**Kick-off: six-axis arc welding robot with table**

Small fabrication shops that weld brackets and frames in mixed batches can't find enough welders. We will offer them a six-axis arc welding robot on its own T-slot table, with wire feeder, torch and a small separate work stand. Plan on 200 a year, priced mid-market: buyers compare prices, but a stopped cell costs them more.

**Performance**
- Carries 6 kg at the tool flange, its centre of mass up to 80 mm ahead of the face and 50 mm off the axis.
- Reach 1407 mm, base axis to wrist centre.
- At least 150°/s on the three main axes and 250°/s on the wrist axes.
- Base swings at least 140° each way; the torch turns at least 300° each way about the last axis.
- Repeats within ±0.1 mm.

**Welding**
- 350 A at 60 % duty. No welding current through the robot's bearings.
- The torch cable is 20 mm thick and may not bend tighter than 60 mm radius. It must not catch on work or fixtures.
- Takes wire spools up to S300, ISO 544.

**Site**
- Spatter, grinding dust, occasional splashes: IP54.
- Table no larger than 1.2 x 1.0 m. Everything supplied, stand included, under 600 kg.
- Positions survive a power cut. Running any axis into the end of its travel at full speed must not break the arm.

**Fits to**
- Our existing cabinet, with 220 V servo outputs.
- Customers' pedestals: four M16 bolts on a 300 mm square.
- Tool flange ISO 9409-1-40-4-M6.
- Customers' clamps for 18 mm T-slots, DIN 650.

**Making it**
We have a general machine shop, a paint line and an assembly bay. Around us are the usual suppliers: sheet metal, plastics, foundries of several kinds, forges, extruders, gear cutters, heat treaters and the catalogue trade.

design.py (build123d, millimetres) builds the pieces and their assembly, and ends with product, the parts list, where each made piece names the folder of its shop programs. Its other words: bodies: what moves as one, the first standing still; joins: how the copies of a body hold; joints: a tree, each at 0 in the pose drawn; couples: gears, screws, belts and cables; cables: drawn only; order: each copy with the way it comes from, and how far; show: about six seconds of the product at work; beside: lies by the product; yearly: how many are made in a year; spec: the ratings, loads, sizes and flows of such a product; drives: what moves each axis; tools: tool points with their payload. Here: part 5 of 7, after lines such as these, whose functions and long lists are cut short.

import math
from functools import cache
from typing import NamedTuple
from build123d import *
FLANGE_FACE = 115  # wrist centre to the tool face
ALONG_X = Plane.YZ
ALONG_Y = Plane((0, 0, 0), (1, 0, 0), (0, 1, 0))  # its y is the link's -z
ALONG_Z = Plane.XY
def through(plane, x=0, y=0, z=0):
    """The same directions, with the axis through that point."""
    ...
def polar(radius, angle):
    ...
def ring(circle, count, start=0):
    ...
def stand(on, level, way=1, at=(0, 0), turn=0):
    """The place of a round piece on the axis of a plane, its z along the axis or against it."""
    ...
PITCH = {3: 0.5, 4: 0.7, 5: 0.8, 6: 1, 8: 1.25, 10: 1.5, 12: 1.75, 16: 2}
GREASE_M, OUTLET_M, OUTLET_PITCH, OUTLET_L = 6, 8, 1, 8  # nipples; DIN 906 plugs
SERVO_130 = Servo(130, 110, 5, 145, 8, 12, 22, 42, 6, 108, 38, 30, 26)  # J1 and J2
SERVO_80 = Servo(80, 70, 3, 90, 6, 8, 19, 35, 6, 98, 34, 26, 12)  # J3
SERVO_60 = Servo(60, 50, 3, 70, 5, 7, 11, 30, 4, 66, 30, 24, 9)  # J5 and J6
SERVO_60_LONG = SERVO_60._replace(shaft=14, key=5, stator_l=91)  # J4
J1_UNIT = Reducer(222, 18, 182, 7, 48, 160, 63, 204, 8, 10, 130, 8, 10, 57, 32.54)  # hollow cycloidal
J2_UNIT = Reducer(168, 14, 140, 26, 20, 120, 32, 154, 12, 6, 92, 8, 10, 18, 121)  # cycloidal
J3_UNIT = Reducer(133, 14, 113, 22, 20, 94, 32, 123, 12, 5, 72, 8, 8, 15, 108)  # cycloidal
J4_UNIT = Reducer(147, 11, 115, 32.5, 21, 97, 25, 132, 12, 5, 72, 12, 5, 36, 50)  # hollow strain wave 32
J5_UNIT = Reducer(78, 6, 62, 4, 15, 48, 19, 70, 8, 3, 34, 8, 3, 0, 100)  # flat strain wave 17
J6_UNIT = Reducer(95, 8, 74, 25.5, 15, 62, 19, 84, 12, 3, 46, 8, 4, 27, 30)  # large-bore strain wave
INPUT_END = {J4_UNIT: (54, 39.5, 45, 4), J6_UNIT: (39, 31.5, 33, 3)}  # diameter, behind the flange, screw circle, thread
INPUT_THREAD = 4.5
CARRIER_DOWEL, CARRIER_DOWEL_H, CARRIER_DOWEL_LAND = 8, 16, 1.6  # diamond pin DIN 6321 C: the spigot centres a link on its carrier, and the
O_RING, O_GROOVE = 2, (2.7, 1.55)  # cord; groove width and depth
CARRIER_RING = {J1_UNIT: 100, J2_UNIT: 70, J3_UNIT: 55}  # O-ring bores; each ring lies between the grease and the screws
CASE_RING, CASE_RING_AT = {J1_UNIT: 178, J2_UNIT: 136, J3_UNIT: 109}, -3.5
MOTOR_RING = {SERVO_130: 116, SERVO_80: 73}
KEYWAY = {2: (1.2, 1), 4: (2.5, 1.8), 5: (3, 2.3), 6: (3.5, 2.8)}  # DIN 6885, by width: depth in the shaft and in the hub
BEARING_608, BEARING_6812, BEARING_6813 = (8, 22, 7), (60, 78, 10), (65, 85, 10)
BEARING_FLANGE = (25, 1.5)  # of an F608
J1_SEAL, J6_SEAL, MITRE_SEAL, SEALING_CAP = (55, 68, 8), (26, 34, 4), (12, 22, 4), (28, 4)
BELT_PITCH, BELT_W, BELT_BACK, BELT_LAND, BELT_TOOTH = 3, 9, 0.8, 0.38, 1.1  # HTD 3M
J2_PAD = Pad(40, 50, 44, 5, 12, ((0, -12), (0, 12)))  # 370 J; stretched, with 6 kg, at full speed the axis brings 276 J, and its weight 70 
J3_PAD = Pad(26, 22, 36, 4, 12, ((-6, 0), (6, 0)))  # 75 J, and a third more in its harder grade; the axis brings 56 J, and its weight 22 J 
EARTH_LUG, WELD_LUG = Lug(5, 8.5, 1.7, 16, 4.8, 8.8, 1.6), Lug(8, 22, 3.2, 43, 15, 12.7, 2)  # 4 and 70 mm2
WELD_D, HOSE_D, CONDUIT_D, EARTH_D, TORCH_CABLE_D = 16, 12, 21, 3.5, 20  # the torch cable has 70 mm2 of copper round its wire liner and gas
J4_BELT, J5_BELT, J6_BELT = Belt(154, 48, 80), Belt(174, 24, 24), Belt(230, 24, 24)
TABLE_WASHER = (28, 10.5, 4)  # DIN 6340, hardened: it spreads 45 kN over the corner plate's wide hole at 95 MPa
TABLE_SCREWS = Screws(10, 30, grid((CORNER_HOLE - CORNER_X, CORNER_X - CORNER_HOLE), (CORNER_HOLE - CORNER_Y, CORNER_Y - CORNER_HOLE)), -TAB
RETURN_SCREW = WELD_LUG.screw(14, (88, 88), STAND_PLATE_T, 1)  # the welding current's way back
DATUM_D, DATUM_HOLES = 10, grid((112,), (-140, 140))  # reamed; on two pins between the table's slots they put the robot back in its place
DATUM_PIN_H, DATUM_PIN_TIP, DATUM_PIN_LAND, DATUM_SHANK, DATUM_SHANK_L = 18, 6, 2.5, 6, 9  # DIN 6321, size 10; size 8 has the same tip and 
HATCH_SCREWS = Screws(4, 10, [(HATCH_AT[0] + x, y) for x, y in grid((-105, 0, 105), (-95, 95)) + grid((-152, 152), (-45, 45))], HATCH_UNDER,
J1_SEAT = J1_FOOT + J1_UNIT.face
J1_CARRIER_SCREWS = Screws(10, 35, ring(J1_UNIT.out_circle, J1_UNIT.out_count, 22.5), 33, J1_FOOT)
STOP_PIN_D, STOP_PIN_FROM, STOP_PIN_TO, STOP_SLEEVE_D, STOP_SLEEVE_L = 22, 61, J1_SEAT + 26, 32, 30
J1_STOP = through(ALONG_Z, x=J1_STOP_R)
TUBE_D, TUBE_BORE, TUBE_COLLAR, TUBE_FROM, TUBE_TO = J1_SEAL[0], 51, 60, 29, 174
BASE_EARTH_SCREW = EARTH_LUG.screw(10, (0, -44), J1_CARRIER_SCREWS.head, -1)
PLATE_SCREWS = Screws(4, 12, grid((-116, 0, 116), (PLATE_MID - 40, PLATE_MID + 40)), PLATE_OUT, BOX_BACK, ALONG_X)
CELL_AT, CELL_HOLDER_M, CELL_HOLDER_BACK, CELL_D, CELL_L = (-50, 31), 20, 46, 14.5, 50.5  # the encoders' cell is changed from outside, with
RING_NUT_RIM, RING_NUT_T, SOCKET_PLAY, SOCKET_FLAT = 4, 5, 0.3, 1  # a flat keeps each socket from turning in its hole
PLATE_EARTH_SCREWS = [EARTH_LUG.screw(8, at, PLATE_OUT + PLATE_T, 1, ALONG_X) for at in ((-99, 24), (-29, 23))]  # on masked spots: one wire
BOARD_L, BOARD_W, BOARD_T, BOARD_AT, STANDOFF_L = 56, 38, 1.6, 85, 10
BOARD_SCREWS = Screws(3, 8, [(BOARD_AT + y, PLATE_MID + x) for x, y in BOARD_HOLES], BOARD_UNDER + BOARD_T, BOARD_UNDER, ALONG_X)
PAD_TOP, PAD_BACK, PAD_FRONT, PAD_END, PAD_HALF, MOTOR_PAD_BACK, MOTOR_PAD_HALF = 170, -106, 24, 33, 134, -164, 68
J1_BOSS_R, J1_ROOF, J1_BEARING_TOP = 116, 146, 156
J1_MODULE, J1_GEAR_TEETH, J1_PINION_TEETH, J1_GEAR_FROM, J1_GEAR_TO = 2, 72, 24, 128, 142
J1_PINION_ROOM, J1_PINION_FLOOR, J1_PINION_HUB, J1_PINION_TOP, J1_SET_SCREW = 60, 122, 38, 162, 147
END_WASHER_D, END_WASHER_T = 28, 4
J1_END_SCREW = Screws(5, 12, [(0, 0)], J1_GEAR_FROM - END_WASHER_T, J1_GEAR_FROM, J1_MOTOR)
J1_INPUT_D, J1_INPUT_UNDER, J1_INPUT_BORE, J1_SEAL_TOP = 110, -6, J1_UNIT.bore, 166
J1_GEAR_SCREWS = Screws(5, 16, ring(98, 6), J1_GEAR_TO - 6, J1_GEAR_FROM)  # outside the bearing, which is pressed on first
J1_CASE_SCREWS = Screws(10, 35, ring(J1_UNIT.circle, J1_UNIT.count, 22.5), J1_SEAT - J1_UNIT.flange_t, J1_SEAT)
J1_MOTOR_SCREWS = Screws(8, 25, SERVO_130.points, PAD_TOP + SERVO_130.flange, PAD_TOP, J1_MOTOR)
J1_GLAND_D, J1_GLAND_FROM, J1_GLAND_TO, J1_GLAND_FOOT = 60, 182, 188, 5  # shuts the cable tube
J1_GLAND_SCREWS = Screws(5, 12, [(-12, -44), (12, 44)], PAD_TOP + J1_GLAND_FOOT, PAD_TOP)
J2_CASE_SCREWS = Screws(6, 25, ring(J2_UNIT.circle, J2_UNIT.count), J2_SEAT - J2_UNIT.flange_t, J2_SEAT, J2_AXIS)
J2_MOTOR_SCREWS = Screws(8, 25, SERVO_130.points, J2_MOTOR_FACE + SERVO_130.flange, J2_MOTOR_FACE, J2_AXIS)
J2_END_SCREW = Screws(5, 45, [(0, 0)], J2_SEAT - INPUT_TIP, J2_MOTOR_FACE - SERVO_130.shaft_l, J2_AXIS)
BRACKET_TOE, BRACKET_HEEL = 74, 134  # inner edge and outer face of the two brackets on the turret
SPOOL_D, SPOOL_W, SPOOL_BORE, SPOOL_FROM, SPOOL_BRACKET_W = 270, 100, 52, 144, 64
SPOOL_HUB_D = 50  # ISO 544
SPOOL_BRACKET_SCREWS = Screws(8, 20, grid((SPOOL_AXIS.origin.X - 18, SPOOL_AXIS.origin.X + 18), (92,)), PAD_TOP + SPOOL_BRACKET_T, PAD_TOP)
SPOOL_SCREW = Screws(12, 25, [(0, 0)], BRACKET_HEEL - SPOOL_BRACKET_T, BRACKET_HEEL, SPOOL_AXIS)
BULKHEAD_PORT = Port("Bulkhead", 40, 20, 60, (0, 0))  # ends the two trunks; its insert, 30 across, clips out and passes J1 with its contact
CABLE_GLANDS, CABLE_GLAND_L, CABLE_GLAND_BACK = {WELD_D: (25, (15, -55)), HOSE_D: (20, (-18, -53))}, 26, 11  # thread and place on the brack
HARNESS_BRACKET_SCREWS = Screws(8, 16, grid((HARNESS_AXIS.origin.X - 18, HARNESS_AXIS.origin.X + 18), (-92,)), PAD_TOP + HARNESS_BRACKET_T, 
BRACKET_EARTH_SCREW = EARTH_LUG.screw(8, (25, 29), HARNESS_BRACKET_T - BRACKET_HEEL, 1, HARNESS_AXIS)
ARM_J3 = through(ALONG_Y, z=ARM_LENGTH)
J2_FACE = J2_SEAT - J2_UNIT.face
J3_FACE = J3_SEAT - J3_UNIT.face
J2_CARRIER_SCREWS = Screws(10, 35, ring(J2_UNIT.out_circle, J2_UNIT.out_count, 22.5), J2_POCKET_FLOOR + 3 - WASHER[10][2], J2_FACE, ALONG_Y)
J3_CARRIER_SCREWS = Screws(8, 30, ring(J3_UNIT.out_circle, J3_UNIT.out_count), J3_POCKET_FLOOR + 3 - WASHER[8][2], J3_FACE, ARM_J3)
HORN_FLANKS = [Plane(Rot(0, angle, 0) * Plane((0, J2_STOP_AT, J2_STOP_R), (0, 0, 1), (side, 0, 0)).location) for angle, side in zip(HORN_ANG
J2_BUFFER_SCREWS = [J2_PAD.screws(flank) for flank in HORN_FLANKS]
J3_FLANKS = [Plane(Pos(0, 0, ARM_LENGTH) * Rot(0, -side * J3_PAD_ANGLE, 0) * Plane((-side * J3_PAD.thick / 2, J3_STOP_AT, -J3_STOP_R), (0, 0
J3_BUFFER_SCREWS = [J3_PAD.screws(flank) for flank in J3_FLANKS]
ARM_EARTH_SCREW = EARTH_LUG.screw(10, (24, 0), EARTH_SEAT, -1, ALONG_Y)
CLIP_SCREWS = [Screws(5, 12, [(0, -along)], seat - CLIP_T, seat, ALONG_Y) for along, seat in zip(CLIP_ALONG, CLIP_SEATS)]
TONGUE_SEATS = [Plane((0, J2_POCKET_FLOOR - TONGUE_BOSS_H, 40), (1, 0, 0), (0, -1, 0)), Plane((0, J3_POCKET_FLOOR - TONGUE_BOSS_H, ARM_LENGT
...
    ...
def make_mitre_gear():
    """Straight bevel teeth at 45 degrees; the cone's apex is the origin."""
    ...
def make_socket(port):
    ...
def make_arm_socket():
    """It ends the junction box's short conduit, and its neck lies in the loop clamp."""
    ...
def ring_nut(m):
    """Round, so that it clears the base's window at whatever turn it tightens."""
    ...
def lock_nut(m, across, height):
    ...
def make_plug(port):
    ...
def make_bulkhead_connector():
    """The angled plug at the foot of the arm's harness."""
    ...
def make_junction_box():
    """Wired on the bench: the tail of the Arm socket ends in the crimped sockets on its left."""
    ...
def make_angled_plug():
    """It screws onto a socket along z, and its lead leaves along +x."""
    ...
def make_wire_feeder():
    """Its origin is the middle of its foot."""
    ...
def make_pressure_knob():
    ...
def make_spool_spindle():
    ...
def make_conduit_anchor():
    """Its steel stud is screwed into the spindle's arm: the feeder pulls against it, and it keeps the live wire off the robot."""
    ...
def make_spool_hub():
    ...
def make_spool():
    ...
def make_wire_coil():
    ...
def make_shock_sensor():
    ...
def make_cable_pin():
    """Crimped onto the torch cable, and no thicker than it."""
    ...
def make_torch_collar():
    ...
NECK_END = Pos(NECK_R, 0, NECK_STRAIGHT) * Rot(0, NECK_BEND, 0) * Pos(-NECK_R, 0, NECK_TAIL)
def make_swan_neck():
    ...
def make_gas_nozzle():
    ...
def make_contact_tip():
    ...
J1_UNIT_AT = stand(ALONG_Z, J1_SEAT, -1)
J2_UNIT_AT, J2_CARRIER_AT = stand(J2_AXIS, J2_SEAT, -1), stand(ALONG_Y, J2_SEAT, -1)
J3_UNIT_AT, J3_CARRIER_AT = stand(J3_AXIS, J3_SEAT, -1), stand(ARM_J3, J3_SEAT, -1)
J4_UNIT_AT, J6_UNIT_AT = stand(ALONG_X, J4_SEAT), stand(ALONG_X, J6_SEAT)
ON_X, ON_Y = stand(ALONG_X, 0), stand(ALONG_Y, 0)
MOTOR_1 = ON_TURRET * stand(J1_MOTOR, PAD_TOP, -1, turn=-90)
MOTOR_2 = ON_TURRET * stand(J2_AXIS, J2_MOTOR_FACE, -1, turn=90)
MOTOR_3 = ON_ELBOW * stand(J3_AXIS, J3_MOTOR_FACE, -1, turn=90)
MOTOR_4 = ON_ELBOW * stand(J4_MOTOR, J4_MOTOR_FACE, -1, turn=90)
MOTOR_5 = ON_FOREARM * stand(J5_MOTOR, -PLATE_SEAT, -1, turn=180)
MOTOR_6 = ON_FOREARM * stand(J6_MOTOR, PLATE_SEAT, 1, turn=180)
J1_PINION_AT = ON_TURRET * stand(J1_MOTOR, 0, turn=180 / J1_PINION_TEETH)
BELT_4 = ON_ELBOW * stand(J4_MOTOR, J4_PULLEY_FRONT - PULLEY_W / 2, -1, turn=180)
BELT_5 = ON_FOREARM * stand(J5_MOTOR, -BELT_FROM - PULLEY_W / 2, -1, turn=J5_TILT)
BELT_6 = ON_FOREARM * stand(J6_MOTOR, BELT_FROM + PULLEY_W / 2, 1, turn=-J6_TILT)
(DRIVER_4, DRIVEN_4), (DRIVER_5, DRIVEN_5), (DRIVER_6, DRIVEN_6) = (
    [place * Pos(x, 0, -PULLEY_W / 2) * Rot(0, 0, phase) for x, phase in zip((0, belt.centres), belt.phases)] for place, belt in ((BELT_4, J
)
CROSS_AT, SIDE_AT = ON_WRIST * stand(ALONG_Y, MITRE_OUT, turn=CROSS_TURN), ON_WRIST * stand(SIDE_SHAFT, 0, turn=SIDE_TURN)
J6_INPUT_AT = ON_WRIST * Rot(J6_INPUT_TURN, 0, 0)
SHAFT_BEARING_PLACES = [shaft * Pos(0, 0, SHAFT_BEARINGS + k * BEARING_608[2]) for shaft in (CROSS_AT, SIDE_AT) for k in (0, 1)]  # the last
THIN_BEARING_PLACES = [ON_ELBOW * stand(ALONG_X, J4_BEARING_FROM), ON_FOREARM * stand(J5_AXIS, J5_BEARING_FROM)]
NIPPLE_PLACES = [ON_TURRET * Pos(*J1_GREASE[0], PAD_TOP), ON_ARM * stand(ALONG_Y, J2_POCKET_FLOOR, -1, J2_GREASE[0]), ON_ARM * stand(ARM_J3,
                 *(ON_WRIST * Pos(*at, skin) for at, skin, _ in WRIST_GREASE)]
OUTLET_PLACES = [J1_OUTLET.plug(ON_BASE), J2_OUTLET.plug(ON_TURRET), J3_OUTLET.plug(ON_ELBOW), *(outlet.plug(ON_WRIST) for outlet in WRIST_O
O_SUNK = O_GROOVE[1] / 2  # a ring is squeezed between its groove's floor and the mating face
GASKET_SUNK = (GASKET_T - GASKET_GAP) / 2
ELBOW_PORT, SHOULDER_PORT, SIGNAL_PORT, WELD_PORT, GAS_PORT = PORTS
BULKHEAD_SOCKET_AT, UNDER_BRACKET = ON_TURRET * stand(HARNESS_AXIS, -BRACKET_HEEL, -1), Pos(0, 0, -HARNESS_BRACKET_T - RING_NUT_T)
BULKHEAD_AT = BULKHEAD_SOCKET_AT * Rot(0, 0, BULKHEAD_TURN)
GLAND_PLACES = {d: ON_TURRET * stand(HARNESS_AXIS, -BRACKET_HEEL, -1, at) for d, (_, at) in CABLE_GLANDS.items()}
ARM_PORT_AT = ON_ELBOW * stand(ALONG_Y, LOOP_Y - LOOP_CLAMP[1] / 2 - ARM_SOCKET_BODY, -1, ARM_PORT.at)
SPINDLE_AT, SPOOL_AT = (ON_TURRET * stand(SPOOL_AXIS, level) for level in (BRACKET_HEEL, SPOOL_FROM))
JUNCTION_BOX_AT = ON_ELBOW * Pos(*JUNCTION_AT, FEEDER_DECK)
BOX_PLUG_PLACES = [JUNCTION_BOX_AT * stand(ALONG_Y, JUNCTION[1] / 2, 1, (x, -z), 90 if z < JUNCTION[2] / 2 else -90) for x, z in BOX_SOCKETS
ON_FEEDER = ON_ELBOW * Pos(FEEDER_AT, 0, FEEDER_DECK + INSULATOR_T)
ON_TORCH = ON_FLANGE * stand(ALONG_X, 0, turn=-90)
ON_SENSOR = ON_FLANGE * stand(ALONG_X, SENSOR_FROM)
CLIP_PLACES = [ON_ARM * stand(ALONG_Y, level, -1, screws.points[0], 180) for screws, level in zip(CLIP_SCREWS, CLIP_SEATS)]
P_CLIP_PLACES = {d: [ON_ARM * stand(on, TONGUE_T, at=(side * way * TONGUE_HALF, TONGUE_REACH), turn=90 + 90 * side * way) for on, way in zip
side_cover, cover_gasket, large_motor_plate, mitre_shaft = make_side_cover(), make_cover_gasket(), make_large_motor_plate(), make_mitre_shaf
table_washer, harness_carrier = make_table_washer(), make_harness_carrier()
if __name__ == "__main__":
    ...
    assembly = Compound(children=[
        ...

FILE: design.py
        ON_TURRET * J1_UNIT_AT * make_case(J1_UNIT),  # J1 reducer case-1
        ON_TURRET * J1_UNIT_AT * Pos(0, 0, CASE_RING_AT) * make_o_ring(CASE_RING[J1_UNIT]),  # J1 case ring-1
        *screwed(J1_CASE_SCREWS, ON_TURRET),  # J1 case screw
        ON_TURRET * J1_UNIT_AT * make_input(J1_UNIT),  # J1 reducer input-1
        ON_TURRET * make_centre_gear(),  # Centre gear-1
        *screwed(J1_GEAR_SCREWS, ON_TURRET),  # Centre gear screw
        ON_TURRET * Pos(0, 0, J1_ROOF) * make_outer_ring(BEARING_6813),  # Gear bearing outer ring-1
        ON_TURRET * Pos(0, 0, J1_ROOF) * make_inner_ring(BEARING_6813),  # Gear bearing inner ring-1
        *[place * make_outer_ring(BEARING_6812) for place in THIN_BEARING_PLACES],  # Thin bearing outer ring
        *[place * make_inner_ring(BEARING_6812) for place in THIN_BEARING_PLACES],  # Thin bearing inner ring
        ON_TURRET * stand(ALONG_Z, J1_SEAL_TOP, -1) * make_shaft_seal(J1_SEAL),  # J1 shaft seal-1
        ON_TURRET * make_j1_gland(),  # J1 gland-1
        *screwed(J1_GLAND_SCREWS, ON_TURRET),  # J1 gland screw
        J1_PINION_AT * make_j1_pinion(),  # J1 pinion-1
        J1_PINION_AT * make_end_washer(),  # Pinion washer-1
        J1_END_SCREW.places(ON_TURRET)[0] * sunk_screw(J1_END_SCREW.m, J1_END_SCREW.length),  # J1 end screw-1
        J1_PINION_AT * stand(through(ALONG_X, z=J1_SET_SCREW), SERVO_130.shaft / 2 + SERVO_130.key - KEYWAY[SERVO_130.key][0] + 5) * make_set_screw(5),  # Pinion set screw-1
        *[motor * make_stator(SERVO_130) for motor in (MOTOR_1, MOTOR_2)],  # Large servo stator
        *[motor * make_rotor(SERVO_130) for motor in (J1_PINION_AT * stand(ALONG_Z, PAD_TOP, -1), MOTOR_2)],  # Large servo rotor
        *[motor * make_brake(SERVO_130) for motor in (MOTOR_1, MOTOR_2)],  # Large servo brake
        *[motor * make_encoder(SERVO_130) for motor in (MOTOR_1, MOTOR_2)],  # Large servo encoder
        *[motor * Pos(0, 0, -O_SUNK) * make_o_ring(MOTOR_RING[SERVO_130]) for motor in (MOTOR_1, MOTOR_2)],  # Large motor ring
        *screwed(J1_MOTOR_SCREWS, ON_TURRET),  # J1 motor screw
        *screwed(J2_MOTOR_SCREWS, ON_TURRET),  # J2 motor screw
        ON_TURRET * J2_UNIT_AT * make_case(J2_UNIT),  # J2 reducer case-1
        ON_TURRET * J2_UNIT_AT * Pos(0, 0, CASE_RING_AT) * make_o_ring(CASE_RING[J2_UNIT]),  # J2 case ring-1

        ON_TURRET * J2_UNIT_AT * Rot(0, 0, 90) * make_input(J2_UNIT),  # J2 reducer input-1
        ON_ARM * J2_CARRIER_AT * make_output(J2_UNIT),  # J2 reducer carrier-1
        ON_ARM * stand(ALONG_Y, J2_FACE + O_SUNK) * make_o_ring(CARRIER_RING[J2_UNIT]),  # J2 carrier ring-1
        *screwed(J2_CASE_SCREWS, ON_TURRET),  # J2 case screw
        *screwed(J2_END_SCREW, ON_TURRET),  # J2 end screw
        ON_TURRET * stand(J1_STOP, 0) * make_stop_pin(),  # Stop pin-1
        ON_TURRET * stand(J1_STOP, STOP_PIN_FROM + 2) * make_stop_sleeve(),  # Stop sleeve-1
        *[place * make_grease_nipple() for place in NIPPLE_PLACES],  # Grease nipple
        *[place * make_drain_plug() for place in OUTLET_PLACES],  # Drain plug
        ON_TURRET * make_harness_bracket(),  # Harness bracket-1
        *screwed(HARNESS_BRACKET_SCREWS, ON_TURRET),  # Harness bracket screw
        *screwed(BRACKET_EARTH_SCREW, ON_TURRET),  # Bracket earth screw
        BULKHEAD_AT * make_bulkhead_connector(),  # Bulkhead connector-1
        BULKHEAD_SOCKET_AT * make_socket(BULKHEAD_PORT),  # Bulkhead socket-1
        BULKHEAD_SOCKET_AT * UNDER_BRACKET * ring_nut(BULKHEAD_PORT.m),  # Bulkhead socket nut-1
        GLAND_PLACES[WELD_D] * make_cable_gland(WELD_D),  # Weld gland-1
        GLAND_PLACES[WELD_D] * UNDER_BRACKET * ring_nut(CABLE_GLANDS[WELD_D][0]),  # Weld gland nut-1
        GLAND_PLACES[HOSE_D] * make_cable_gland(HOSE_D),  # Hose gland-1
        GLAND_PLACES[HOSE_D] * UNDER_BRACKET * ring_nut(CABLE_GLANDS[HOSE_D][0]),  # Hose gland nut-1
        ON_TURRET * make_spool_bracket(),  # Spool bracket-1
        *screwed(SPOOL_BRACKET_SCREWS, ON_TURRET),  # Spool bracket screw
        SPINDLE_AT * make_spool_spindle(),  # Spool spindle-1
        SPINDLE_AT * make_conduit_anchor(),  # Conduit anchor-1
        *screwed(SPOOL_SCREW, ON_TURRET),  # Spindle screw
        SPINDLE_AT * make_spool_hub(),  # Spool hub-1
        SPOOL_AT * make_spool(),  # Spool-1
        SPOOL_AT * make_wire_coil(),  # Wire coil-1
        SPOOL_AT * Pos(0, 0, SPOOL_W) * lock_nut(HUB_M, 64, 12),  # Spool nut-1

        ON_ARM * make_lower_arm(),  # Lower arm-1
        *screwed(J2_CARRIER_SCREWS, ON_ARM),  # J2 carrier screw
        *screwed(J3_CARRIER_SCREWS, ON_ARM),  # J3 carrier screw
        *washered(J2_CARRIER_SCREWS, ON_ARM),  # J2 carrier washer
        *washered(J3_CARRIER_SCREWS, ON_ARM),  # J3 carrier washer
        *[ON_ARM * flank.location * make_stop_pad(J2_PAD) for flank in HORN_FLANKS],  # Stop pad
        *[screw for screws in J2_BUFFER_SCREWS for screw in screwed(screws, ON_ARM)],  # J2 buffer screw
        *[ON_ARM * flank.location * make_stop_pad(J3_PAD) for flank in J3_FLANKS],  # Stop buffer
        *[screw for screws in J3_BUFFER_SCREWS for screw in screwed(screws, ON_ARM)],  # J3 buffer screw
        *screwed(ARM_EARTH_SCREW, ON_ARM),  # Arm earth screw
        *[place * make_hose_clip() for place in CLIP_PLACES],  # Hose clip
        *[ON_ARM * on.location * harness_carrier for on in TONGUE_SEATS],  # Harness carrier
        *[screw for screws in TONGUE_SCREWS for screw in screwed(screws, ON_ARM)],  # Harness carrier screw
        *[place * make_p_clip(CONDUIT_D) for place in P_CLIP_PLACES[CONDUIT_D]],  # Conduit clip
        *[place * make_p_clip(WELD_D) for place in P_CLIP_PLACES[WELD_D]],  # Weld cable clip
        *[screw for screws in P_CLIP_SCREWS for screw in screwed(screws, ON_ARM)],  # Harness clip screw
        *[screw for screws in CLIP_SCREWS for screw in screwed(screws, ON_ARM)],  # Clip screw
        ON_ARM * J3_CARRIER_AT * make_output(J3_UNIT),  # J3 reducer carrier-1
        ON_ARM * stand(ARM_J3, J3_FACE + O_SUNK) * make_o_ring(CARRIER_RING[J3_UNIT]),  # J3 carrier ring-1

        ON_ELBOW * make_elbow(),  # Elbow-1
        ON_ELBOW * J3_UNIT_AT * make_case(J3_UNIT),  # J3 reducer case-1
        ON_ELBOW * J3_UNIT_AT * Pos(0, 0, CASE_RING_AT) * make_o_ring(CASE_RING[J3_UNIT]),  # J3 case ring-1
        ON_ELBOW * J3_UNIT_AT * Rot(0, 0, 90) * make_input(J3_UNIT),  # J3 reducer input-1
        *screwed(J3_CASE_SCREWS, ON_ELBOW),  # J3 case screw
        MOTOR_3 * make_stator(SERVO_80),  # J3 servo stator-1
        MOTOR_3 * make_rotor(SERVO_80),  # J3 servo rotor-1
        MOTOR_3 * make_brake(SERVO_80),  # J3 servo brake-1
        MOTOR_3 * make_encoder(SERVO_80),  # J3 servo encoder-1
        MOTOR_3 * Pos(0, 0, -O_SUNK) * make_o_ring(MOTOR_RING[SERVO_80]),  # J3 motor ring-1
        *screwed(J3_MOTOR_SCREWS, ON_ELBOW),  # J3 motor screw
        *screwed(J3_END_SCREW, ON_ELBOW),  # J3 end screw
        ON_ELBOW * J4_UNIT_AT * make_case(J4_UNIT),  # J4 reducer housing-1
        ON_ELBOW * J4_UNIT_AT * make_input(J4_UNIT),  # J4 reducer input-1
        ON_FOREARM * J4_UNIT_AT * make_output(J4_UNIT),  # J4 reducer output-1
        *screwed(J4_CASE_SCREWS, ON_ELBOW),  # J4 case screw
        ON_ELBOW * ON_X * make_input_sleeve(),  # Input sleeve-1
        *screwed(J4_INPUT_SCREWS, ON_ELBOW),  # Input sleeve screw
        MOTOR_4 * make_stator(SERVO_60_LONG),  # J4 servo stator-1
        DRIVER_4 * Pos(0, 0, J4_PULLEY_FRONT - J4_MOTOR_FACE) * make_rotor(SERVO_60_LONG),  # J4 servo rotor-1
        MOTOR_4 * make_brake(SERVO_60_LONG),  # J4 servo brake-1
        MOTOR_4 * make_encoder(SERVO_60_LONG),  # J4 servo encoder-1
        *[place * large_motor_plate for place in (ON_ELBOW * stand(J4_MOTOR, LOBE_FRONT), MOTOR_5, MOTOR_6)],  # Large motor plate
        *[washer for screws, frame in ((J4_PLATE_SCREWS, ON_ELBOW), (J5_PLATE_SCREWS, ON_FOREARM), (J6_PLATE_SCREWS, ON_FOREARM)) for washer in washered(screws, frame)],  # Plate washer
        *screwed(J4_MOTOR_SCREWS, ON_ELBOW),  # J4 motor screw
        *screwed(J4_PLATE_SCREWS, ON_ELBOW),  # J4 plate screw
        DRIVER_4 * make_pulley(J4_BELT.driver, SERVO_60_LONG.shaft, SERVO_60_LONG.key, 8),  # J4 motor pulley-1
        DRIVEN_4 * make_pulley(J4_BELT.driven, BEARING_6812[0], flanges=1),  # J4 pulley-1
        *[DRIVEN_4 * stand(through(on, z=J4_PULLEY_FRONT - J4_SET_SCREW), BEARING_6812[0] / 2 - 0.02 + 5) * make_set_screw(4) for on in (ALONG_X, ALONG_Y)],  # Pulley set screw
        BELT_4 * make_belt(J4_BELT),  # J4 belt-1
        ON_ELBOW * make_belt_cover(),  # Belt cover-1
        *screwed(BELT_COVER_SCREWS, ON_ELBOW),  # Belt cover screw
        ON_ELBOW * stand(ALONG_X, BELT_COVER_BACK, -1) * make_grommet(BELT_COVER_HOLE, LINER_BORE, COVER_WALL),  # Cover grommet-1
        ON_ELBOW * make_feeder_bracket(),  # Feeder bracket-1
        *screwed(FEEDER_BRACKET_SCREWS, ON_ELBOW),  # Feeder bracket screw
        *[screw for screws in FEEDER_EARTH_SCREWS for screw in screwed(screws, ON_ELBOW)],  # Elbow earth screw
        ON_ELBOW * make_loop_clamp(),  # Loop clamp-1
        *screwed(LOOP_CLAMP_SCREWS, ON_ELBOW),  # Loop clamp screw
        ARM_PORT_AT * make_arm_socket(),  # Arm socket-1
        ARM_PORT_AT * make_plug(ARM_PORT),  # Arm plug-1
        ON_ELBOW * make_insulator(),  # Insulator-1
        *screwed(INSULATOR_SCREWS, ON_ELBOW),  # Insulator screw
        ON_FEEDER * make_wire_feeder(),  # Wire feeder-1
        *[ON_FEEDER * Pos(*p, KNOB_SEAT) * make_pressure_knob() for p in KNOB_POINTS],  # Pressure knob
        *screwed(FEEDER_SCREWS, ON_ELBOW),  # Feeder screw
        JUNCTION_BOX_AT * make_junction_box(),  # Junction box-1
        *screwed(JUNCTION_SCREWS, ON_ELBOW),  # Junction box screw
        *[place * make_angled_plug() for place in BOX_PLUG_PLACES[:4]],  # Encoder plug
        *[place * make_angled_plug() for place in BOX_PLUG_PLACES[4:]],  # Motor plug

        ON_FOREARM * ON_X * make_output_sleeve(),  # Output sleeve-1
        *screwed(J4_OUTPUT_SCREWS, ON_FOREARM),  # J4 output screw
        ON_FOREARM * ON_X * make_forearm_liner(),  # Forearm liner-1
        ON_FOREARM * make_forearm(),  # Forearm-1
        ON_FOREARM * ON_X * make_lead_bush(),  # Lead bush-1
        *[motor * make_stator(SERVO_60) for motor in (MOTOR_5, MOTOR_6)],  # Small servo stator
        *[pulley * Pos(0, 0, PLATE_SEAT - BELT_FROM) * make_rotor(SERVO_60) for pulley in (DRIVER_5, DRIVER_6)],  # Small servo rotor
        *[motor * make_brake(SERVO_60) for motor in (MOTOR_5, MOTOR_6)],  # Small servo brake
        *[motor * make_encoder(SERVO_60) for motor in (MOTOR_5, MOTOR_6)],  # Small servo encoder
        *screwed(COLLAR_SCREWS, ON_FOREARM),  # Collar screw
        *screwed(FOREARM_EARTH_SCREW, ON_FOREARM),  # Forearm earth screw
        ON_FOREARM * make_cable_guide(),  # Cable guide-1
        *screwed(J5_MOTOR_SCREWS, ON_FOREARM),  # J5 motor screw
        *screwed(J5_PLATE_SCREWS, ON_FOREARM),  # J5 plate screw
        DRIVER_5 * make_pulley(J5_BELT.driver, SERVO_60.shaft, SERVO_60.key, 8),  # J5 motor pulley-1
        DRIVEN_5 * make_pulley(J5_BELT.driven, SERVO_60.shaft, SERVO_60.key, flanges=1),  # J5 pulley-1
        BELT_5 * make_belt(J5_BELT),  # J5 belt-1
        ON_FOREARM * stand(J5_AXIS, J5_REAR) * make_case(J5_UNIT),  # J5 reducer housing-1
        DRIVEN_5 * stand(ALONG_Z, -J5_REAR - BELT_FROM, -1) * make_input(J5_UNIT),  # J5 reducer input-1
        ON_WRIST * stand(ALONG_Y, J5_REAR) * make_output(J5_UNIT),  # J5 reducer output-1
        *screwed(J5_CASE_SCREWS, ON_FOREARM),  # J5 case screw
        *screwed(J6_MOTOR_SCREWS, ON_FOREARM),  # J6 motor screw
        *screwed(J6_PLATE_SCREWS, ON_FOREARM),  # J6 plate screw
        DRIVER_6 * make_pulley(J6_BELT.driver, SERVO_60.shaft, SERVO_60.key, 8),  # J6 motor pulley-1
        DRIVEN_6 * make_pulley(J6_BELT.driven, BEARING_608[0], 2, BELT_FROM - MITRE_OUT - SHAFT_SHOULDER, 1),  # J6 pulley-1
        BELT_6 * make_belt(J6_BELT),  # J6 belt-1
        *[ON_FOREARM * stand(ALONG_Y, side * (FOREARM_SIDE - GASKET_SUNK), side) * cover_gasket for side in (-1, 1)],  # Cover gasket
        *[ON_FOREARM * stand(ALONG_Y, side * COVER_SEAT, side) * side_cover for side in (-1, 1)],  # Side cover
        *[screw for screws in COVER_SCREWS for screw in screwed(screws, ON_FOREARM)],  # Cover screw

        ON_WRIST * make_wrist_body(),  # Wrist body-1
        *screwed(J5_OUTPUT_SCREWS, ON_WRIST),  # J5 output screw
        ON_WRIST * ON_Y * make_trunnion(),  # Trunnion-1
        *screwed(TRUNNION_SCREWS, ON_WRIST),  # Trunnion screw
        ON_WRIST * stand(ALONG_Y, THROAT_LEFT) * make_sealing_cap(),  # Sealing cap-1
        ON_WRIST * stand(ALONG_Y, MITRE_SEAL_BACK, -1) * make_shaft_seal(MITRE_SEAL),  # Mitre shaft seal-1
        *[shaft * mitre_shaft for shaft in (CROSS_AT, SIDE_AT)],  # Mitre shaft
        *[shaft * make_mitre_gear() for shaft in (CROSS_AT, SIDE_AT)],  # Mitre gear
        *[shaft * Pos(0, 0, along) * make_key() for shaft in (CROSS_AT, SIDE_AT) for along in KEYS_AT],  # Key
        *[place * make_outer_ring(BEARING_608) for place in SHAFT_BEARING_PLACES[:3]],  # Shaft bearing outer ring
        *[place * make_inner_ring(BEARING_608) for place in SHAFT_BEARING_PLACES[:3]],  # Shaft bearing inner ring
        SHAFT_BEARING_PLACES[3] * make_outer_ring(BEARING_608, BEARING_FLANGE),  # Flanged bearing outer ring-1
        SHAFT_BEARING_PLACES[3] * make_inner_ring(BEARING_608),  # Flanged bearing inner ring-1
        ON_WRIST * ON_X * make_wrist_bush(),  # Wrist bush-1
        ON_WRIST * stand(ALONG_X, J6_SEAL_FROM) * make_shaft_seal(J6_SEAL),  # J6 shaft seal-1
        ON_WRIST * stand(SIDE_SHAFT, SHAFT_SHOULDER) * make_circlip(),  # Circlip-1
        SIDE_AT * make_j6_pinion(),  # J6 pinion-1
        J6_INPUT_AT * ON_X * make_j6_gear(),  # J6 gear-1
        *screwed(J6_GEAR_SCREWS, J6_INPUT_AT),  # J6 gear screw
        ON_WRIST * ON_X * make_wrist_nose(),  # Wrist nose-1
        ON_WRIST * stand(ALONG_X, NOSE_RING_AT) * make_o_ring(NOSE_RING),  # Nose ring-1
        *screwed(NOSE_SCREWS, ON_WRIST),  # Nose screw
        ON_WRIST * J6_UNIT_AT * make_case(J6_UNIT),  # J6 reducer housing-1
        J6_INPUT_AT * J6_UNIT_AT * make_input(J6_UNIT),  # J6 reducer input-1
        ON_FLANGE * J6_UNIT_AT * make_output(J6_UNIT),  # J6 reducer output-1
        *screwed(J6_CASE_SCREWS, ON_WRIST),  # J6 case screw

        ON_FLANGE * ON_X * make_tool_flange(),  # Tool flange-1
        *screwed(FLANGE_SCREWS, ON_FLANGE),  # Flange screw
        ON_FLANGE * ON_X * make_wrist_liner(),  # Wrist liner-1
        *[ON_FLANGE * stand(ALONG_X, face - DOWEL_IN, at=at[0]) * make_dowel(FLANGE_DOWEL, DOWEL_L) for face, at in ((FLANGE_FACE, FLANGE_DOWEL_AT), (SENSOR_FROM, SENSOR_DOWEL_AT))],  # Dowel
        ON_FLANGE * ON_X * make_insulating_flange(),  # Insulating flange-1
        *[place * make_limiter() for place in ISOLATOR_SCREWS.places(ON_FLANGE)],  # Compression limiter
        *screwed(ISOLATOR_SCREWS, ON_FLANGE),  # Insulating flange screw
        *[place * make_sensor_insert() for place in SENSOR_INSERTS.places(ON_FLANGE)],  # Sensor insert
        ON_SENSOR * make_shock_sensor(),  # Shock sensor-1
        ON_SENSOR * make_cable_pin(),  # Cable pin-1
        ON_SENSOR * stand(PIN_SCREW_AXIS, PIN_GROOVE_D / 2 + PIN_SCREW_L) * make_set_screw(PIN_SCREW_M, PIN_SCREW_L),  # Cable set screw-1
        *screwed(SENSOR_SCREWS, ON_FLANGE),  # Sensor screw
        ON_TORCH * make_torch_collar(),  # Torch collar-1
        ON_TORCH * make_swan_neck(),  # Swan neck-1
        ON_TORCH * NECK_END * make_gas_nozzle(),  # Gas nozzle-1
        ON_TORCH * NECK_END * make_contact_tip(),  # Contact tip-1
    ])


# ---------------------------------------------------------------- The product
YEARLY = 200
RED, GREY, BLUE, FRAME_GREY, BLACK = "#e3161f paint", "#45444e paint", "#1593e6 paint", "#8b8ea3 paint", "black paint"

SCREW_SETS = {  # class 12.9, set with thread locker; those on a lug have a lock washer instead
    "Table screw": [TABLE_SCREWS], "Foot screw": [FOOT_SCREWS], "Plate screw": [PLATE_SCREWS], "Board screw": [BOARD_SCREWS], "Loop clamp screw": [LOOP_CLAMP_SCREWS],
    "J1 carrier screw": [J1_CARRIER_SCREWS], "J1 case screw": [J1_CASE_SCREWS], "Centre gear screw": [J1_GEAR_SCREWS], "J1 motor screw": [J1_MOTOR_SCREWS], "J1 gland screw": [J1_GLAND_SCREWS],
    "Harness bracket screw": [HARNESS_BRACKET_SCREWS], "Spool bracket screw": [SPOOL_BRACKET_SCREWS], "Spindle screw": [SPOOL_SCREW],
    "J2 motor screw": [J2_MOTOR_SCREWS], "J2 case screw": [J2_CASE_SCREWS], "J2 end screw": [J2_END_SCREW], "J2 carrier screw": [J2_CARRIER_SCREWS], "J2 buffer screw": J2_BUFFER_SCREWS,
    "J3 motor screw": [J3_MOTOR_SCREWS], "J3 case screw": [J3_CASE_SCREWS], "J3 end screw": [J3_END_SCREW], "J3 carrier screw": [J3_CARRIER_SCREWS], "J3 buffer screw": J3_BUFFER_SCREWS,
    "J4 case screw": [J4_CASE_SCREWS], "Input sleeve screw": [J4_INPUT_SCREWS], "J4 motor screw": [J4_MOTOR_SCREWS], "J4 plate screw": [J4_PLATE_SCREWS], "J4 output screw": [J4_OUTPUT_SCREWS],
    "Clip screw": CLIP_SCREWS, "Belt cover screw": [BELT_COVER_SCREWS], "Feeder bracket screw": [FEEDER_BRACKET_SCREWS], "Insulator screw": [INSULATOR_SCREWS], "Feeder screw": [FEEDER_SCREWS],
    "Harness carrier screw": TONGUE_SCREWS, "Harness clip screw": P_CLIP_SCREWS, "Junction box screw": [JUNCTION_SCREWS], "Collar screw": [COLLAR_SCREWS], "Cover screw": COVER_SCREWS,
    "J5 motor screw": [J5_MOTOR_SCREWS], "J5 plate screw": [J5_PLATE_SCREWS], "J5 case screw": [J5_CASE_SCREWS], "J5 output screw": [J5_OUTPUT_SCREWS], "Trunnion screw": [TRUNNION_SCREWS],
    "J6 motor screw": [J6_MOTOR_SCREWS], "J6 plate screw": [J6_PLATE_SCREWS], "J6 gear screw": [J6_GEAR_SCREWS], "J6 case screw": [J6_CASE_SCREWS], "Nose screw": [NOSE_SCREWS],
    "Flange screw": [FLANGE_SCREWS], "Insulating flange screw": [ISOLATOR_SCREWS], "Sensor screw": [SENSOR_SCREWS],
    "Base earth screw": [BASE_EARTH_SCREW], "Arm earth screw": [ARM_EARTH_SCREW], "Bracket earth screw": [BRACKET_EARTH_SCREW], "Elbow earth screw": FEEDER_EARTH_SCREWS,
    "Plate earth screw": PLATE_EARTH_SCREWS, "Forearm earth screw": [FOREARM_EARTH_SCREW], "Return screw": [RETURN_SCREW],
}
COUNTS = {
    **{name: sum(len(s.points) for s in sets) for name, sets in SCREW_SETS.items()},
    **dict.fromkeys(("Foot plate", "Leg", "Long rail", "Short rail", "Corner plate", "Slot nut", "Foot washer", "Standoff", "Motor plug", "Encoder plug", "Compression limiter", "Sensor insert"), 4),
    "J2 carrier washer": J2_UNIT.out_count, "J3 carrier washer": J3_UNIT.out_count, "Bottom cover screw": len(HATCH_SCREWS.points),
    **dict.fromkeys(("Stand plate", "Hose clip", "Pressure knob", "Pulley set screw", "Side cover", "Cover gasket", "Tube grommet", "Harness carrier", "Conduit clip", "Weld cable clip", "Stop pad", "Stop buffer", "Dowel"), 2),
}


def copies(names):
    """The copies in a list of names: a name without a number stands for all of that piece."""
    names = [name.strip() for name in names.split(",")]
    return [copy for name in names for copy in ([name] if "-" in name else [f"{name}-{k + 1}" for k in range(COUNTS.get(name, 1))])]


def point(frame, *p):
    return [round(v, 3) for v in (frame * Pos(*p)).position]


def heading(frame, *d):
    return [round(v, 6) for v in ((frame * Pos(*d)).position - frame.position).normalized()]


def thread(d, pitch, start, end, at=(0, 0), male=False):
    return {"male": male, "d": d, "pitch": pitch, "from": [*at, start], "to": [*at, end]}


def made(name, material, finish):
    return name, {"folder": name.lower().replace(" ", "_"), "material": material, "finish": finish}


def bought(what, material, finish, grams, **more):
    return {"bought": what, "material": material, "finish": finish, "grams": grams, **more}


def servo_pieces(name, servo, what, grams):
    end = {"threads": [thread(5, PITCH[5], servo.shaft_l, servo.shaft_l - END_THREAD)]} if servo in MOTOR_RING else {}
    what = f"AC servo motor {what}, {'shaft seal, ' * bool(end)}thermal protector, 24 V spring brake, 17-bit multi-turn encoder, keyed plugs"
    return {
        f"{name} stator": bought(what, "aluminium", BLACK, round(0.55 * grams)),
        f"{name} rotor": bought(what, "steel", "bright steel", round(0.22 * grams), **end),
        f"{name} brake": bought(what, "steel", BLACK, round(0.19 * grams)),
        f"{name} encoder": bought(what, "aluminium", BLACK, round(0.04 * grams)),
    }


def reducer_pieces(name, unit, what, grams, input_threads=()):
    case, output = ("case", "carrier") if unit in CARRIER_RING else ("housing", "output")
    if unit in INPUT_END:
        _, back, circle, m = INPUT_END[unit]
        input_threads = [thread(m, PITCH[m], -back, INPUT_THREAD - back, p) for p in ring(circle, 6)]
    what = f"{what}, {unit.ratio} to 1"
    return {
        f"{name} reducer {case}": bought(what, "alloy steel", "blackened steel", grams[0]),
        f"{name} reducer {output}": bought(what, "alloy steel", "bright steel", grams[1], threads=[thread(unit.out_m, PITCH[unit.out_m], unit.face, unit.face - output_thread(unit), p) for p in output_points(unit)]),
        f"{name} reducer input": bought(what, "alloy steel", "bright steel", grams[2], threads=list(input_threads)),
    }


def bearing_pieces(name, kind, sizes, grams):
    what = "{} {} x {} x {}, sealed".format(kind, *sizes)
    return {f"{name} outer ring": bought(what, "bearing steel", "ground steel", round(0.6 * grams)), f"{name} inner ring": bought(what, "bearing steel", "ground steel", round(0.4 * grams))}


def pulley_piece(teeth, bore, grams, flanges="two flanges", **more):
    return bought(f"HTD 3M belt wheel, {teeth} teeth, {BELT_W} mm belt, {flanges}, finished bore {bore}", "aluminium", "aluminium", grams, **more)


def socket_pieces(port, kind, rating, shell="nickel"):
    socket, nut, _ = port.pieces
    threads = [thread(port.m, 1.5, 0, -12, male=True), thread(port.m - 2, 1.5, 3, 18, male=True)]
    return {socket: bought(f"{kind} panel socket M{port.m} with rear gland, {rating}, IP67", "brass", shell, round(0.08 * port.m**2), threads=threads), nut: ring_nut_piece(port.m)}


def plug_piece(port, kind, rating):
    return bought(f"{kind} plug M{port.m - 2} with strain relief, {rating}, IP67", "brass", "nickel", round(0.14 * port.m**2), threads=[thread(port.m - 2, 1.5, 6, 18)])


def port_pieces(port, kind, rating, **more):
    return {**socket_pieces(port, kind, rating, **more), port.pieces[2]: plug_piece(port, kind, rating)}


def ring_nut_piece(m):
    return bought(f"slotted round panel nut M{m} x 1.5", "brass", "nickel", round(0.55 * m), threads=[thread(m, 1.5, 0, RING_NUT_T)])


def gland_pieces(name, d):
    m = CABLE_GLANDS[d][0]
    return {name: bought(f"cable gland M{m} x 1.5 for a line of {d}, EN 62444", "PA6", "black plastic", round(0.025 * m**2), threads=[thread(m, 1.5, 0, -CABLE_GLAND_BACK, male=True)]), f"{name} nut": ring_nut_piece(m)}


def angled_plug_piece(what):
    return bought(f"angled cable plug M{BOX_SOCKET_M}, {what}, IP67", "PA6", "black plastic", 22, threads=[thread(BOX_SOCKET_M, 1, 3, 11)])


def belt_piece(belt):
    return bought(f"timing belt HTD 3M, {BELT_W} wide, endless, {belt.teeth * BELT_PITCH} long", "rubber", "black rubber", round(0.06 * belt.teeth), flexible=True)


FEEDER = "four-roll wire feeder 24 V 100 W with gas valve, wire 0.8 to 1.6"
TORCH = f"air-cooled robot MIG torch 350 A, {NECK_BEND} degree neck"
PENDANT = "teach pendant 24 V with enabling switch and two-channel stop button"
HOLDER = f"wire spool holder {SPOOL_HUB_D} with friction brake and conduit anchor"
SPOOL = f"spool of welding wire {WIRE_D}, {SPOOL_D} x {SPOOL_W}, part used"
CELL_HOLDER = f"panel holder M{CELL_HOLDER_M} for one AA cell, with screw cap, IP67"
ARM_POLES = "31 poles of 500 V 13 A and 26 screened of 60 V 3 A"
PIECES = {
    **dict([
        made("Table plate", "cast iron", BLUE),
        *(made(name, "mild steel S235", FRAME_GREY) for name in ("Foot plate", "Leg", "Long rail", "Short rail", "Corner plate")),
        *(made(name, "mild steel S235", "#3a3740 paint") for name in ("Stand plate", "Stand column", "Stand post")),
        made("Base", "cast iron", GREY),
        made("Connector plate", "mild steel S235", GREY),
        made("Bottom cover", "mild steel S235", "zinc steel"),
        made("Battery board", "FR4", "green"),
        made("Turret", "ductile iron", RED),
        *(made(name, "aluminium A356", RED) for name in ("Lower arm", "Elbow", "Belt cover", "Forearm", "Wrist body")),  # from the foundry as T6
        made("Side cover", "aluminium A356", "#4a3140 paint"),
        *(made(name, "rubber NBR", "black rubber") for name in ("Plate gasket", "Bottom gasket", "Cover gasket")),
        made("Harness bracket", "mild steel S235", RED),
        *(made(name, "mild steel S235", BLACK) for name in ("Spool bracket", "Feeder bracket")),
        *(made(name, "mild steel S235", "zinc steel") for name in ("Large motor plate", "Harness carrier")),
        made("Insulator", "phenolic laminate", "#4a2c1e plastic"),
        made("Insulating flange", "PET", "#d9d9d4 plastic"),
        made("Wrist bush", "acetal (POM)", "black plastic"),
        made("Cable guide", "PA12", "black plastic"),
        *(made(name, "alloy steel 42CrMo4", "bright steel") for name in ("Centre gear", "J1 pinion", "J6 pinion", "J6 gear", "Mitre shaft")),
        *(made(name, "steel C45", "blackened steel") for name in ("Cable tube", "Stop pin", "Output sleeve", "Tool flange", "Wrist liner")),
        made("Forearm liner", "aluminium 6061-T6", "aluminium"),
        *(made(name, "aluminium 7075-T6", "aluminium") for name in ("Input sleeve", "Trunnion")),
        made("Wrist nose", "aluminium 6061-T6", RED),
    ]),
    **{name: {"bought": f"ISO4762 M{sets[0].m}x{sets[0].length}", "finish": "blackened steel"} for name, sets in SCREW_SETS.items()},
    "Pinion set screw": {"bought": "ISO4026 M5x5"},
    "Pulley set screw": {"bought": "ISO4026 M4x5"},
    **{name: {"bought": f"ISO7089 M{m}"} for name, m in (("Foot washer", 16), ("Plate washer", 4), ("J2 carrier washer", 10), ("J3 carrier washer", 8))},  # hardened, 300 HV, at the carriers
    **{name: {"bought": f"ISO10642 M{screws.m}x{screws.length}"} for name, screws in (("Bottom cover screw", HATCH_SCREWS), ("J1 end screw", J1_END_SCREW))},
    "Pinion washer": bought(f"shaft end washer GB/T 891, {END_WASHER_D} x {END_WASHER_T}, for M5", "steel", "blackened steel", 18),
    "Table washer": bought("heavy washer DIN 6340, {1} x {0} x {2}, hardened".format(*TABLE_WASHER), "hardened steel", "blackened steel", 16),
    **{f"{name} datum pin": bought(f"locating pin DIN 6321 {form}, {DATUM_D} g6 x {DATUM_PIN_H}, shank {DATUM_SHANK} n6", "hardened steel", "ground steel", grams) for name, form, grams in (("Round", "B", 12), ("Diamond", "C", 9))},
    "Carrier dowel": bought(f"locating pin DIN 6321 C, {CARRIER_DOWEL} g6 x {CARRIER_DOWEL_H}, shank {DATUM_SHANK} n6", "hardened steel", "ground steel", 5.8),
    "Standoff": {"bought": f"STANDOFF M3x{STANDOFF_L}"},
    "Dowel": {"bought": f"ISO2338 {FLANGE_DOWEL}x{DOWEL_L}"},
    **bearing_pieces("Shaft bearing", "ball bearing 608-2RS", BEARING_608, 12),
    **bearing_pieces("Thin bearing", "thin section ball bearing", BEARING_6812, 104),
    **bearing_pieces("Gear bearing", "thin section ball bearing", BEARING_6813, 126),
    **bearing_pieces("Flanged bearing", "flanged ball bearing F608", BEARING_608, 13),
    "Nose ring": {"bought": f"ORING {NOSE_RING}x{O_RING}"},
    **{f"J{k + 1} {seat_} ring": {"bought": f"ORING {bore}x{O_RING}"} for seat_, bores in (("carrier", CARRIER_RING), ("case", CASE_RING)) for k, bore in enumerate(bores.values())},
    **{name: {"bought": f"ORING {bore}x{O_RING}"} for name, bore in zip(("Large motor ring", "J3 motor ring"), MOTOR_RING.values())},
    **servo_pieces("Large servo", SERVO_130, "220 V 1.5 kW, 6 N m at 2400 rpm, 3600 rpm at most, flange 130", 8400),
    **servo_pieces("J3 servo", SERVO_80, "220 V 750 W, 2.4 N m at 3000 rpm, 5000 rpm at most, flange 80", 3200),
    **servo_pieces("Small servo", SERVO_60, "220 V 200 W, 0.64 N m at 3000 rpm, 6000 rpm at most, flange 60", 1300),
    **servo_pieces("J4 servo", SERVO_60_LONG, "220 V 400 W, 1.27 N m at 3000 rpm, 6000 rpm at most, flange 60", 1700),
    **reducer_pieces("J1", J1_UNIT, "hollow cycloidal reducer with main bearings, 490 N m", (4200, 8800, 590), [thread(5, PITCH[5], J1_SEAT - J1_GEAR_FROM, J1_INPUT_UNDER, p) for p in J1_GEAR_SCREWS.points]),
    **reducer_pieces("J2", J2_UNIT, "cycloidal reducer with main bearings, 490 N m", (2300, 4300, 250)),
    **reducer_pieces("J3", J3_UNIT, "cycloidal reducer with main bearings, 245 N m", (1300, 2400, 200)),
    **reducer_pieces("J4", J4_UNIT, "strain wave reducer, hollow unit 32 with crossed roller bearing, 76 N m", (3160, 900, 300)),
    **reducer_pieces("J5", J5_UNIT, "strain wave reducer, flat unit 17 with crossed roller bearing, 16 N m", (290, 200, 40)),
    **reducer_pieces("J6", J6_UNIT, "strain wave reducer, large-bore hollow unit, flange 95, bore 27, with crossed roller bearing, 15 N m", (938, 276, 120)),
    "J4 motor pulley": pulley_piece(J4_BELT.driver, SERVO_60_LONG.shaft, 55),
    "J4 pulley": pulley_piece(J4_BELT.driven, BEARING_6812[0], 95, "one flange", threads=[
        {"male": False, "d": 4, "pitch": PITCH[4], "from": [*polar(BEARING_6812[0] / 2 + 6, a), J4_PULLEY_FRONT - J4_SET_SCREW], "to": [*polar(BEARING_6812[0] / 2, a), J4_PULLEY_FRONT - J4_SET_SCREW]} for a in (0, 90)]),
    **{name: pulley_piece(belt.driver, SERVO_60.shaft, 12) for name, belt in (("J5 motor pulley", J5_BELT), ("J6 motor pulley", J6_BELT))},
    "J5 pulley": pulley_piece(J5_BELT.driven, SERVO_60.shaft, 10, "one flange"),
    "J6 pulley": pulley_piece(J6_BELT.driven, BEARING_608[0], 12, "one flange"),
    "J4 belt": belt_piece(J4_BELT),
    "J5 belt": belt_piece(J5_BELT),
    "J6 belt": belt_piece(J6_BELT),
    "Mitre gear": bought(f"mitre gear module {J6_MODULE}, {MITRE_TEETH} teeth, hardened, bore 8 with keyway", "case-hardened steel", "bright steel", 13),
    "Key": bought(f"parallel key DIN 6885 A 2 x 2 x {KEY_L}", "steel C45", "bright steel", 0.3),
    "Circlip": bought(f"bore circlip DIN 472 {CIRCLIP_BORE} x {CIRCLIP_T}, groove {CIRCLIP_GROOVE} x {CIRCLIP_W}", "spring steel", "blackened spring steel", 1.6, flexible=True),
    **{name: bought("rotary shaft seal {} x {} x {}, nbr".format(*sizes), "rubber", "black rubber", grams) for name, sizes, grams in (("J1 shaft seal", J1_SEAL, 20), ("J6 shaft seal", J6_SEAL, 3), ("Mitre shaft seal", MITRE_SEAL, 2))},
    "Sealing cap": bought("sealing cap {} x {}, nbr".format(*SEALING_CAP), "rubber", "black rubber", 3),
    "Cover grommet": bought(f"split rubber grommet {BELT_COVER_HOLE} x {LINER_BORE}, {COVER_WALL} mm wall, rim on one side, with wiper lips for a cable and five leads", "rubber", "black rubber", 4, flexible=True),
    "Tube grommet": bought(f"rubber end grommet for a tube bore of {TUBE_BORE}", "rubber", "black rubber", 3),
    **{name: bought(f"polyurethane stop pad {pad.radial} x {pad.axial} x {pad.thick}, {shore} Shore A, on a steel plate", "polyurethane", "black plastic", grams)
       for name, pad, shore, grams in (("Stop pad", J2_PAD, 90, 150), ("Stop buffer", J3_PAD, 95, 35))},
    "Stop sleeve": bought(f"polyurethane tube {STOP_SLEEVE_D} x {STOP_PIN_D}, 90 Shore A, {STOP_SLEEVE_L} long", "polyurethane", "black plastic", 16),
    "J1 gland": bought(f"split cable entry {J1_GLAND_D} on a flange, with wiper lips for eight lines, without strain relief", "PA6", "black plastic", 35),
    **{name: bought(f"rubber-lined fixing clip DIN 3016-1 for a line of {d}, band {P_CLIP_W}, for M5", "steel", "zinc steel", grams) for name, d, grams in (("Conduit clip", CONDUIT_D, 11), ("Weld cable clip", WELD_D, 9))},
    "Loop clamp": bought(f"stack of three slit hose clamps, {ARM_SOCKET_NECK}, {WELD_D} and {HOSE_D}", "PP", "black plastic", 55),
    "Compression limiter": bought(f"flanged compression limiter sleeve for M{ISOLATOR_SCREWS.m}, {ISOLATOR_SCREWS.head - FLANGE_FACE} long", "steel", "zinc steel", 1.2),
    "Lead bush": bought(f"split rubber sealing insert {LEAD_BUSH_D} for a tube and five leads", "rubber", "black rubber", 18),
    "Earth lug": bought("bare ring terminal 4 mm2, M5", "copper", "tin", 1.5),
    **{name: bought(f"spring lock washer M{lug.m}, DIN 7980, square section", "spring steel", "zinc steel", grams)
       for name, lug, grams in (("Earth washer", EARTH_LUG, 0.5), ("Return washer", WELD_LUG, 1.2))},
    "Return lug": bought("bare ring terminal 70 mm2, M8", "copper", "tin", 28),
    "Grease nipple": bought("grease nipple DIN 71412 A M6", "steel", "zinc steel", 3, threads=[thread(GREASE_M, 1, 0, -5.5, male=True)]),
    "Drain plug": bought(f"taper screw plug DIN906 M{OUTLET_M}x{OUTLET_PITCH}, steel, hexagon socket 4", "steel", "blackened steel", 2.5, threads=[thread(OUTLET_M, OUTLET_PITCH, 0, -OUTLET_L, male=True)]),
    "Slot nut": bought("T-slot nut DIN 508 M16 x 18", "steel", "blackened steel", 70, threads=[thread(16, 2, 10, -10)]),
    "Hose clip": bought(f"stand-off hose clip {HOSE_D} for M5", "steel", "zinc steel", 9),
    **port_pieces(ELBOW_PORT, "keyed round", "31 poles, 500 V 13 A"),
    **port_pieces(SHOULDER_PORT, "keyed round", "13 poles, 500 V 20 A"),
    **port_pieces(SIGNAL_PORT, "keyed round", "35 poles, 60 V 3 A"),
    **port_pieces(WELD_PORT, "insulated keyed welding", "70 mm2, 400 A", shell="black plastic"),
    **port_pieces(GAS_PORT, "gas coupling", f"hose {HOSE_D}, 10 bar"),
    "Cell holder": bought(CELL_HOLDER, "PA6", "black plastic", 12, threads=[thread(CELL_HOLDER_M, 1.5, 0, -12, male=True), thread(CELL_HOLDER_M - 2, 1, 3, 9, male=True)]),
    "Cell holder nut": ring_nut_piece(CELL_HOLDER_M),
    "Cell cap": bought("screw cap of the AA panel holder, with sprung contact", "PA6", "black plastic", 4, threads=[thread(CELL_HOLDER_M - 2, 1, 3, 10)]),
    "Cell": bought("lithium thionyl chloride cell ER14505, 3.6 V 2400 mAh", "steel", "#7a3fa0 plastic", 18),
    "Motor plug": angled_plug_piece("power coded, 6 poles, 630 V 12 A"),
    "Encoder plug": angled_plug_piece("A coded, 8 poles, 30 V 2 A"),
    **socket_pieces(BULKHEAD_PORT, "keyed round", f"clip-in crimp insert, {ARM_POLES}"),
    "Bulkhead connector": bought(f"keyed angled plug M{BULKHEAD_PORT.m - 2} with a hood for conduit {CONDUIT_D}, {ARM_POLES}, IP67", "PA6", "black plastic", 220, threads=[thread(BULKHEAD_PORT.m - 2, 1.5, 4, 18)]),
    "Arm plug": plug_piece(ARM_PORT, "keyed round", ARM_POLES) | {"finish": "black plastic"},
    "Arm socket": bought(f"keyed round in-line socket for conduit {CONDUIT_D}, {ARM_POLES}, IP67", "PA6", "black plastic", 90, threads=[thread(ARM_PORT.m - 2, 1.5, 3, 18, male=True)]),
    **gland_pieces("Weld gland", WELD_D),
    **gland_pieces("Hose gland", HOSE_D),
    "Junction box": bought("aluminium junction box IP65 with eight crimped M12 sockets, 630 V 12 A, an earth stud and glands", "aluminium", "aluminium", 520, threads=[
        {"male": True, "d": BOX_SOCKET_M, "pitch": 1, "from": [x, JUNCTION[1] / 2 + 3, z], "to": [x, JUNCTION[1] / 2 + 11, z]} for x, z in BOX_SOCKETS]),
    "Wire feeder": bought(FEEDER, "steel", "aluminium", 6900, threads=[thread(8, PITCH[8], KNOB_SEAT, KNOB_SEAT - 10, p) for p in KNOB_POINTS]),
    "Pressure knob": bought("sprung roll pressure adjuster M8", "steel", "black plastic", 50, threads=[thread(8, PITCH[8], 0, -8, male=True)]),
    "Spool spindle": bought(HOLDER, "steel", "blackened steel", 670, threads=[thread(SPOOL_SCREW.m, PITCH[SPOOL_SCREW.m], 0, SPINDLE_THREAD), thread(GUIDE_STUD, PITCH[GUIDE_STUD], 5, 0, GUIDE_AT)]),
    "Conduit anchor": bought(HOLDER, "PA6", "black plastic", 28, threads=[thread(GUIDE_STUD, PITCH[GUIDE_STUD], 5, 0, GUIDE_AT, male=True)]),
    "Spool hub": bought(HOLDER, "PA6", "black plastic", 200, threads=[thread(HUB_M, 2, SPOOL_FROM - BRACKET_HEEL + SPOOL_W - 1, SPOOL_FROM - BRACKET_HEEL + SPOOL_W + 14, male=True)]),
    "Spool nut": bought("spool nut M44 x 2", "PA6", "black plastic", 30, threads=[thread(HUB_M, 2, 0, 12)]),
    "Spool": bought(SPOOL, "PS", "#38383c plastic", 700),
    "Wire coil": bought(SPOOL, "steel", "copper", 11000),
    "Shock sensor": bought("torch shock sensor 24 V with break contact and a clamping socket for the torch cable", "aluminium", "aluminium", 520, threads=[
        thread(TORCH_M, 1.5, SENSOR_END - SENSOR_FROM, SENSOR_END - SENSOR_FROM - 16),
        {"male": False, "d": PIN_SCREW_M, "pitch": PITCH[PIN_SCREW_M], "from": point(PIN_SCREW_AXIS.location, 0, 0, SENSOR_D / 2), "to": point(PIN_SCREW_AXIS.location, 0, 0, CABLE_PIN_D / 2)}]),
    "Cable pin": bought(f"swivelling power pin of the through-arm torch cable {TORCH_CABLE_D}, 350 A", "brass", "brass", 55),
    "Cable set screw": {"bought": f"ISO4026 M{PIN_SCREW_M}x{PIN_SCREW_L}"},
    "Sensor insert": bought(f"solid threaded insert M{SENSOR_SCREWS.m} in M{SENSOR_INSERTS.m}, {SENSOR_INSERTS.length} long, self-locking", "steel", "zinc steel", 1.8, threads=[
        thread(m, PITCH[m], 0, -SENSOR_INSERTS.length, male=male) for m, male in ((SENSOR_INSERTS.m, True), (SENSOR_SCREWS.m, False))]),
    "Torch collar": bought(TORCH, "brass", "brass", 310, threads=[thread(TORCH_M, 1.5, SENSOR_END, SENSOR_END - 14, male=True)]),
    "Swan neck": bought(TORCH, "copper", "black plastic", 170),
    "Gas nozzle": bought(TORCH, "copper", "nickel", 160),
    "Contact tip": bought(TORCH, "copper", "copper", 20),
    "Workpiece": bought("customer's tacked steel T-joint", "steel", "#8a4a2c paint", 950, prop=True),
    "Pendant": bought(PENDANT, "ABS", "#9d9aa8 plastic", 1150),
    "Pendant screen": bought(PENDANT, "glass", "#4a3340 plastic", 100),
    "Stop button": bought(PENDANT, "PC", "#d8202a plastic", 50),
}


def numbered(name, first, last):
    return ", ".join(f"{name}-{k}" for k in range(first, last + 1))


def motor(name, k=1):
    return ", ".join(f"{name} {part}-{k}" for part in ("stator", "brake", "encoder"))


def whole_motor(name, k=1):
    return f"{motor(name, k)}, {name} rotor-{k}"
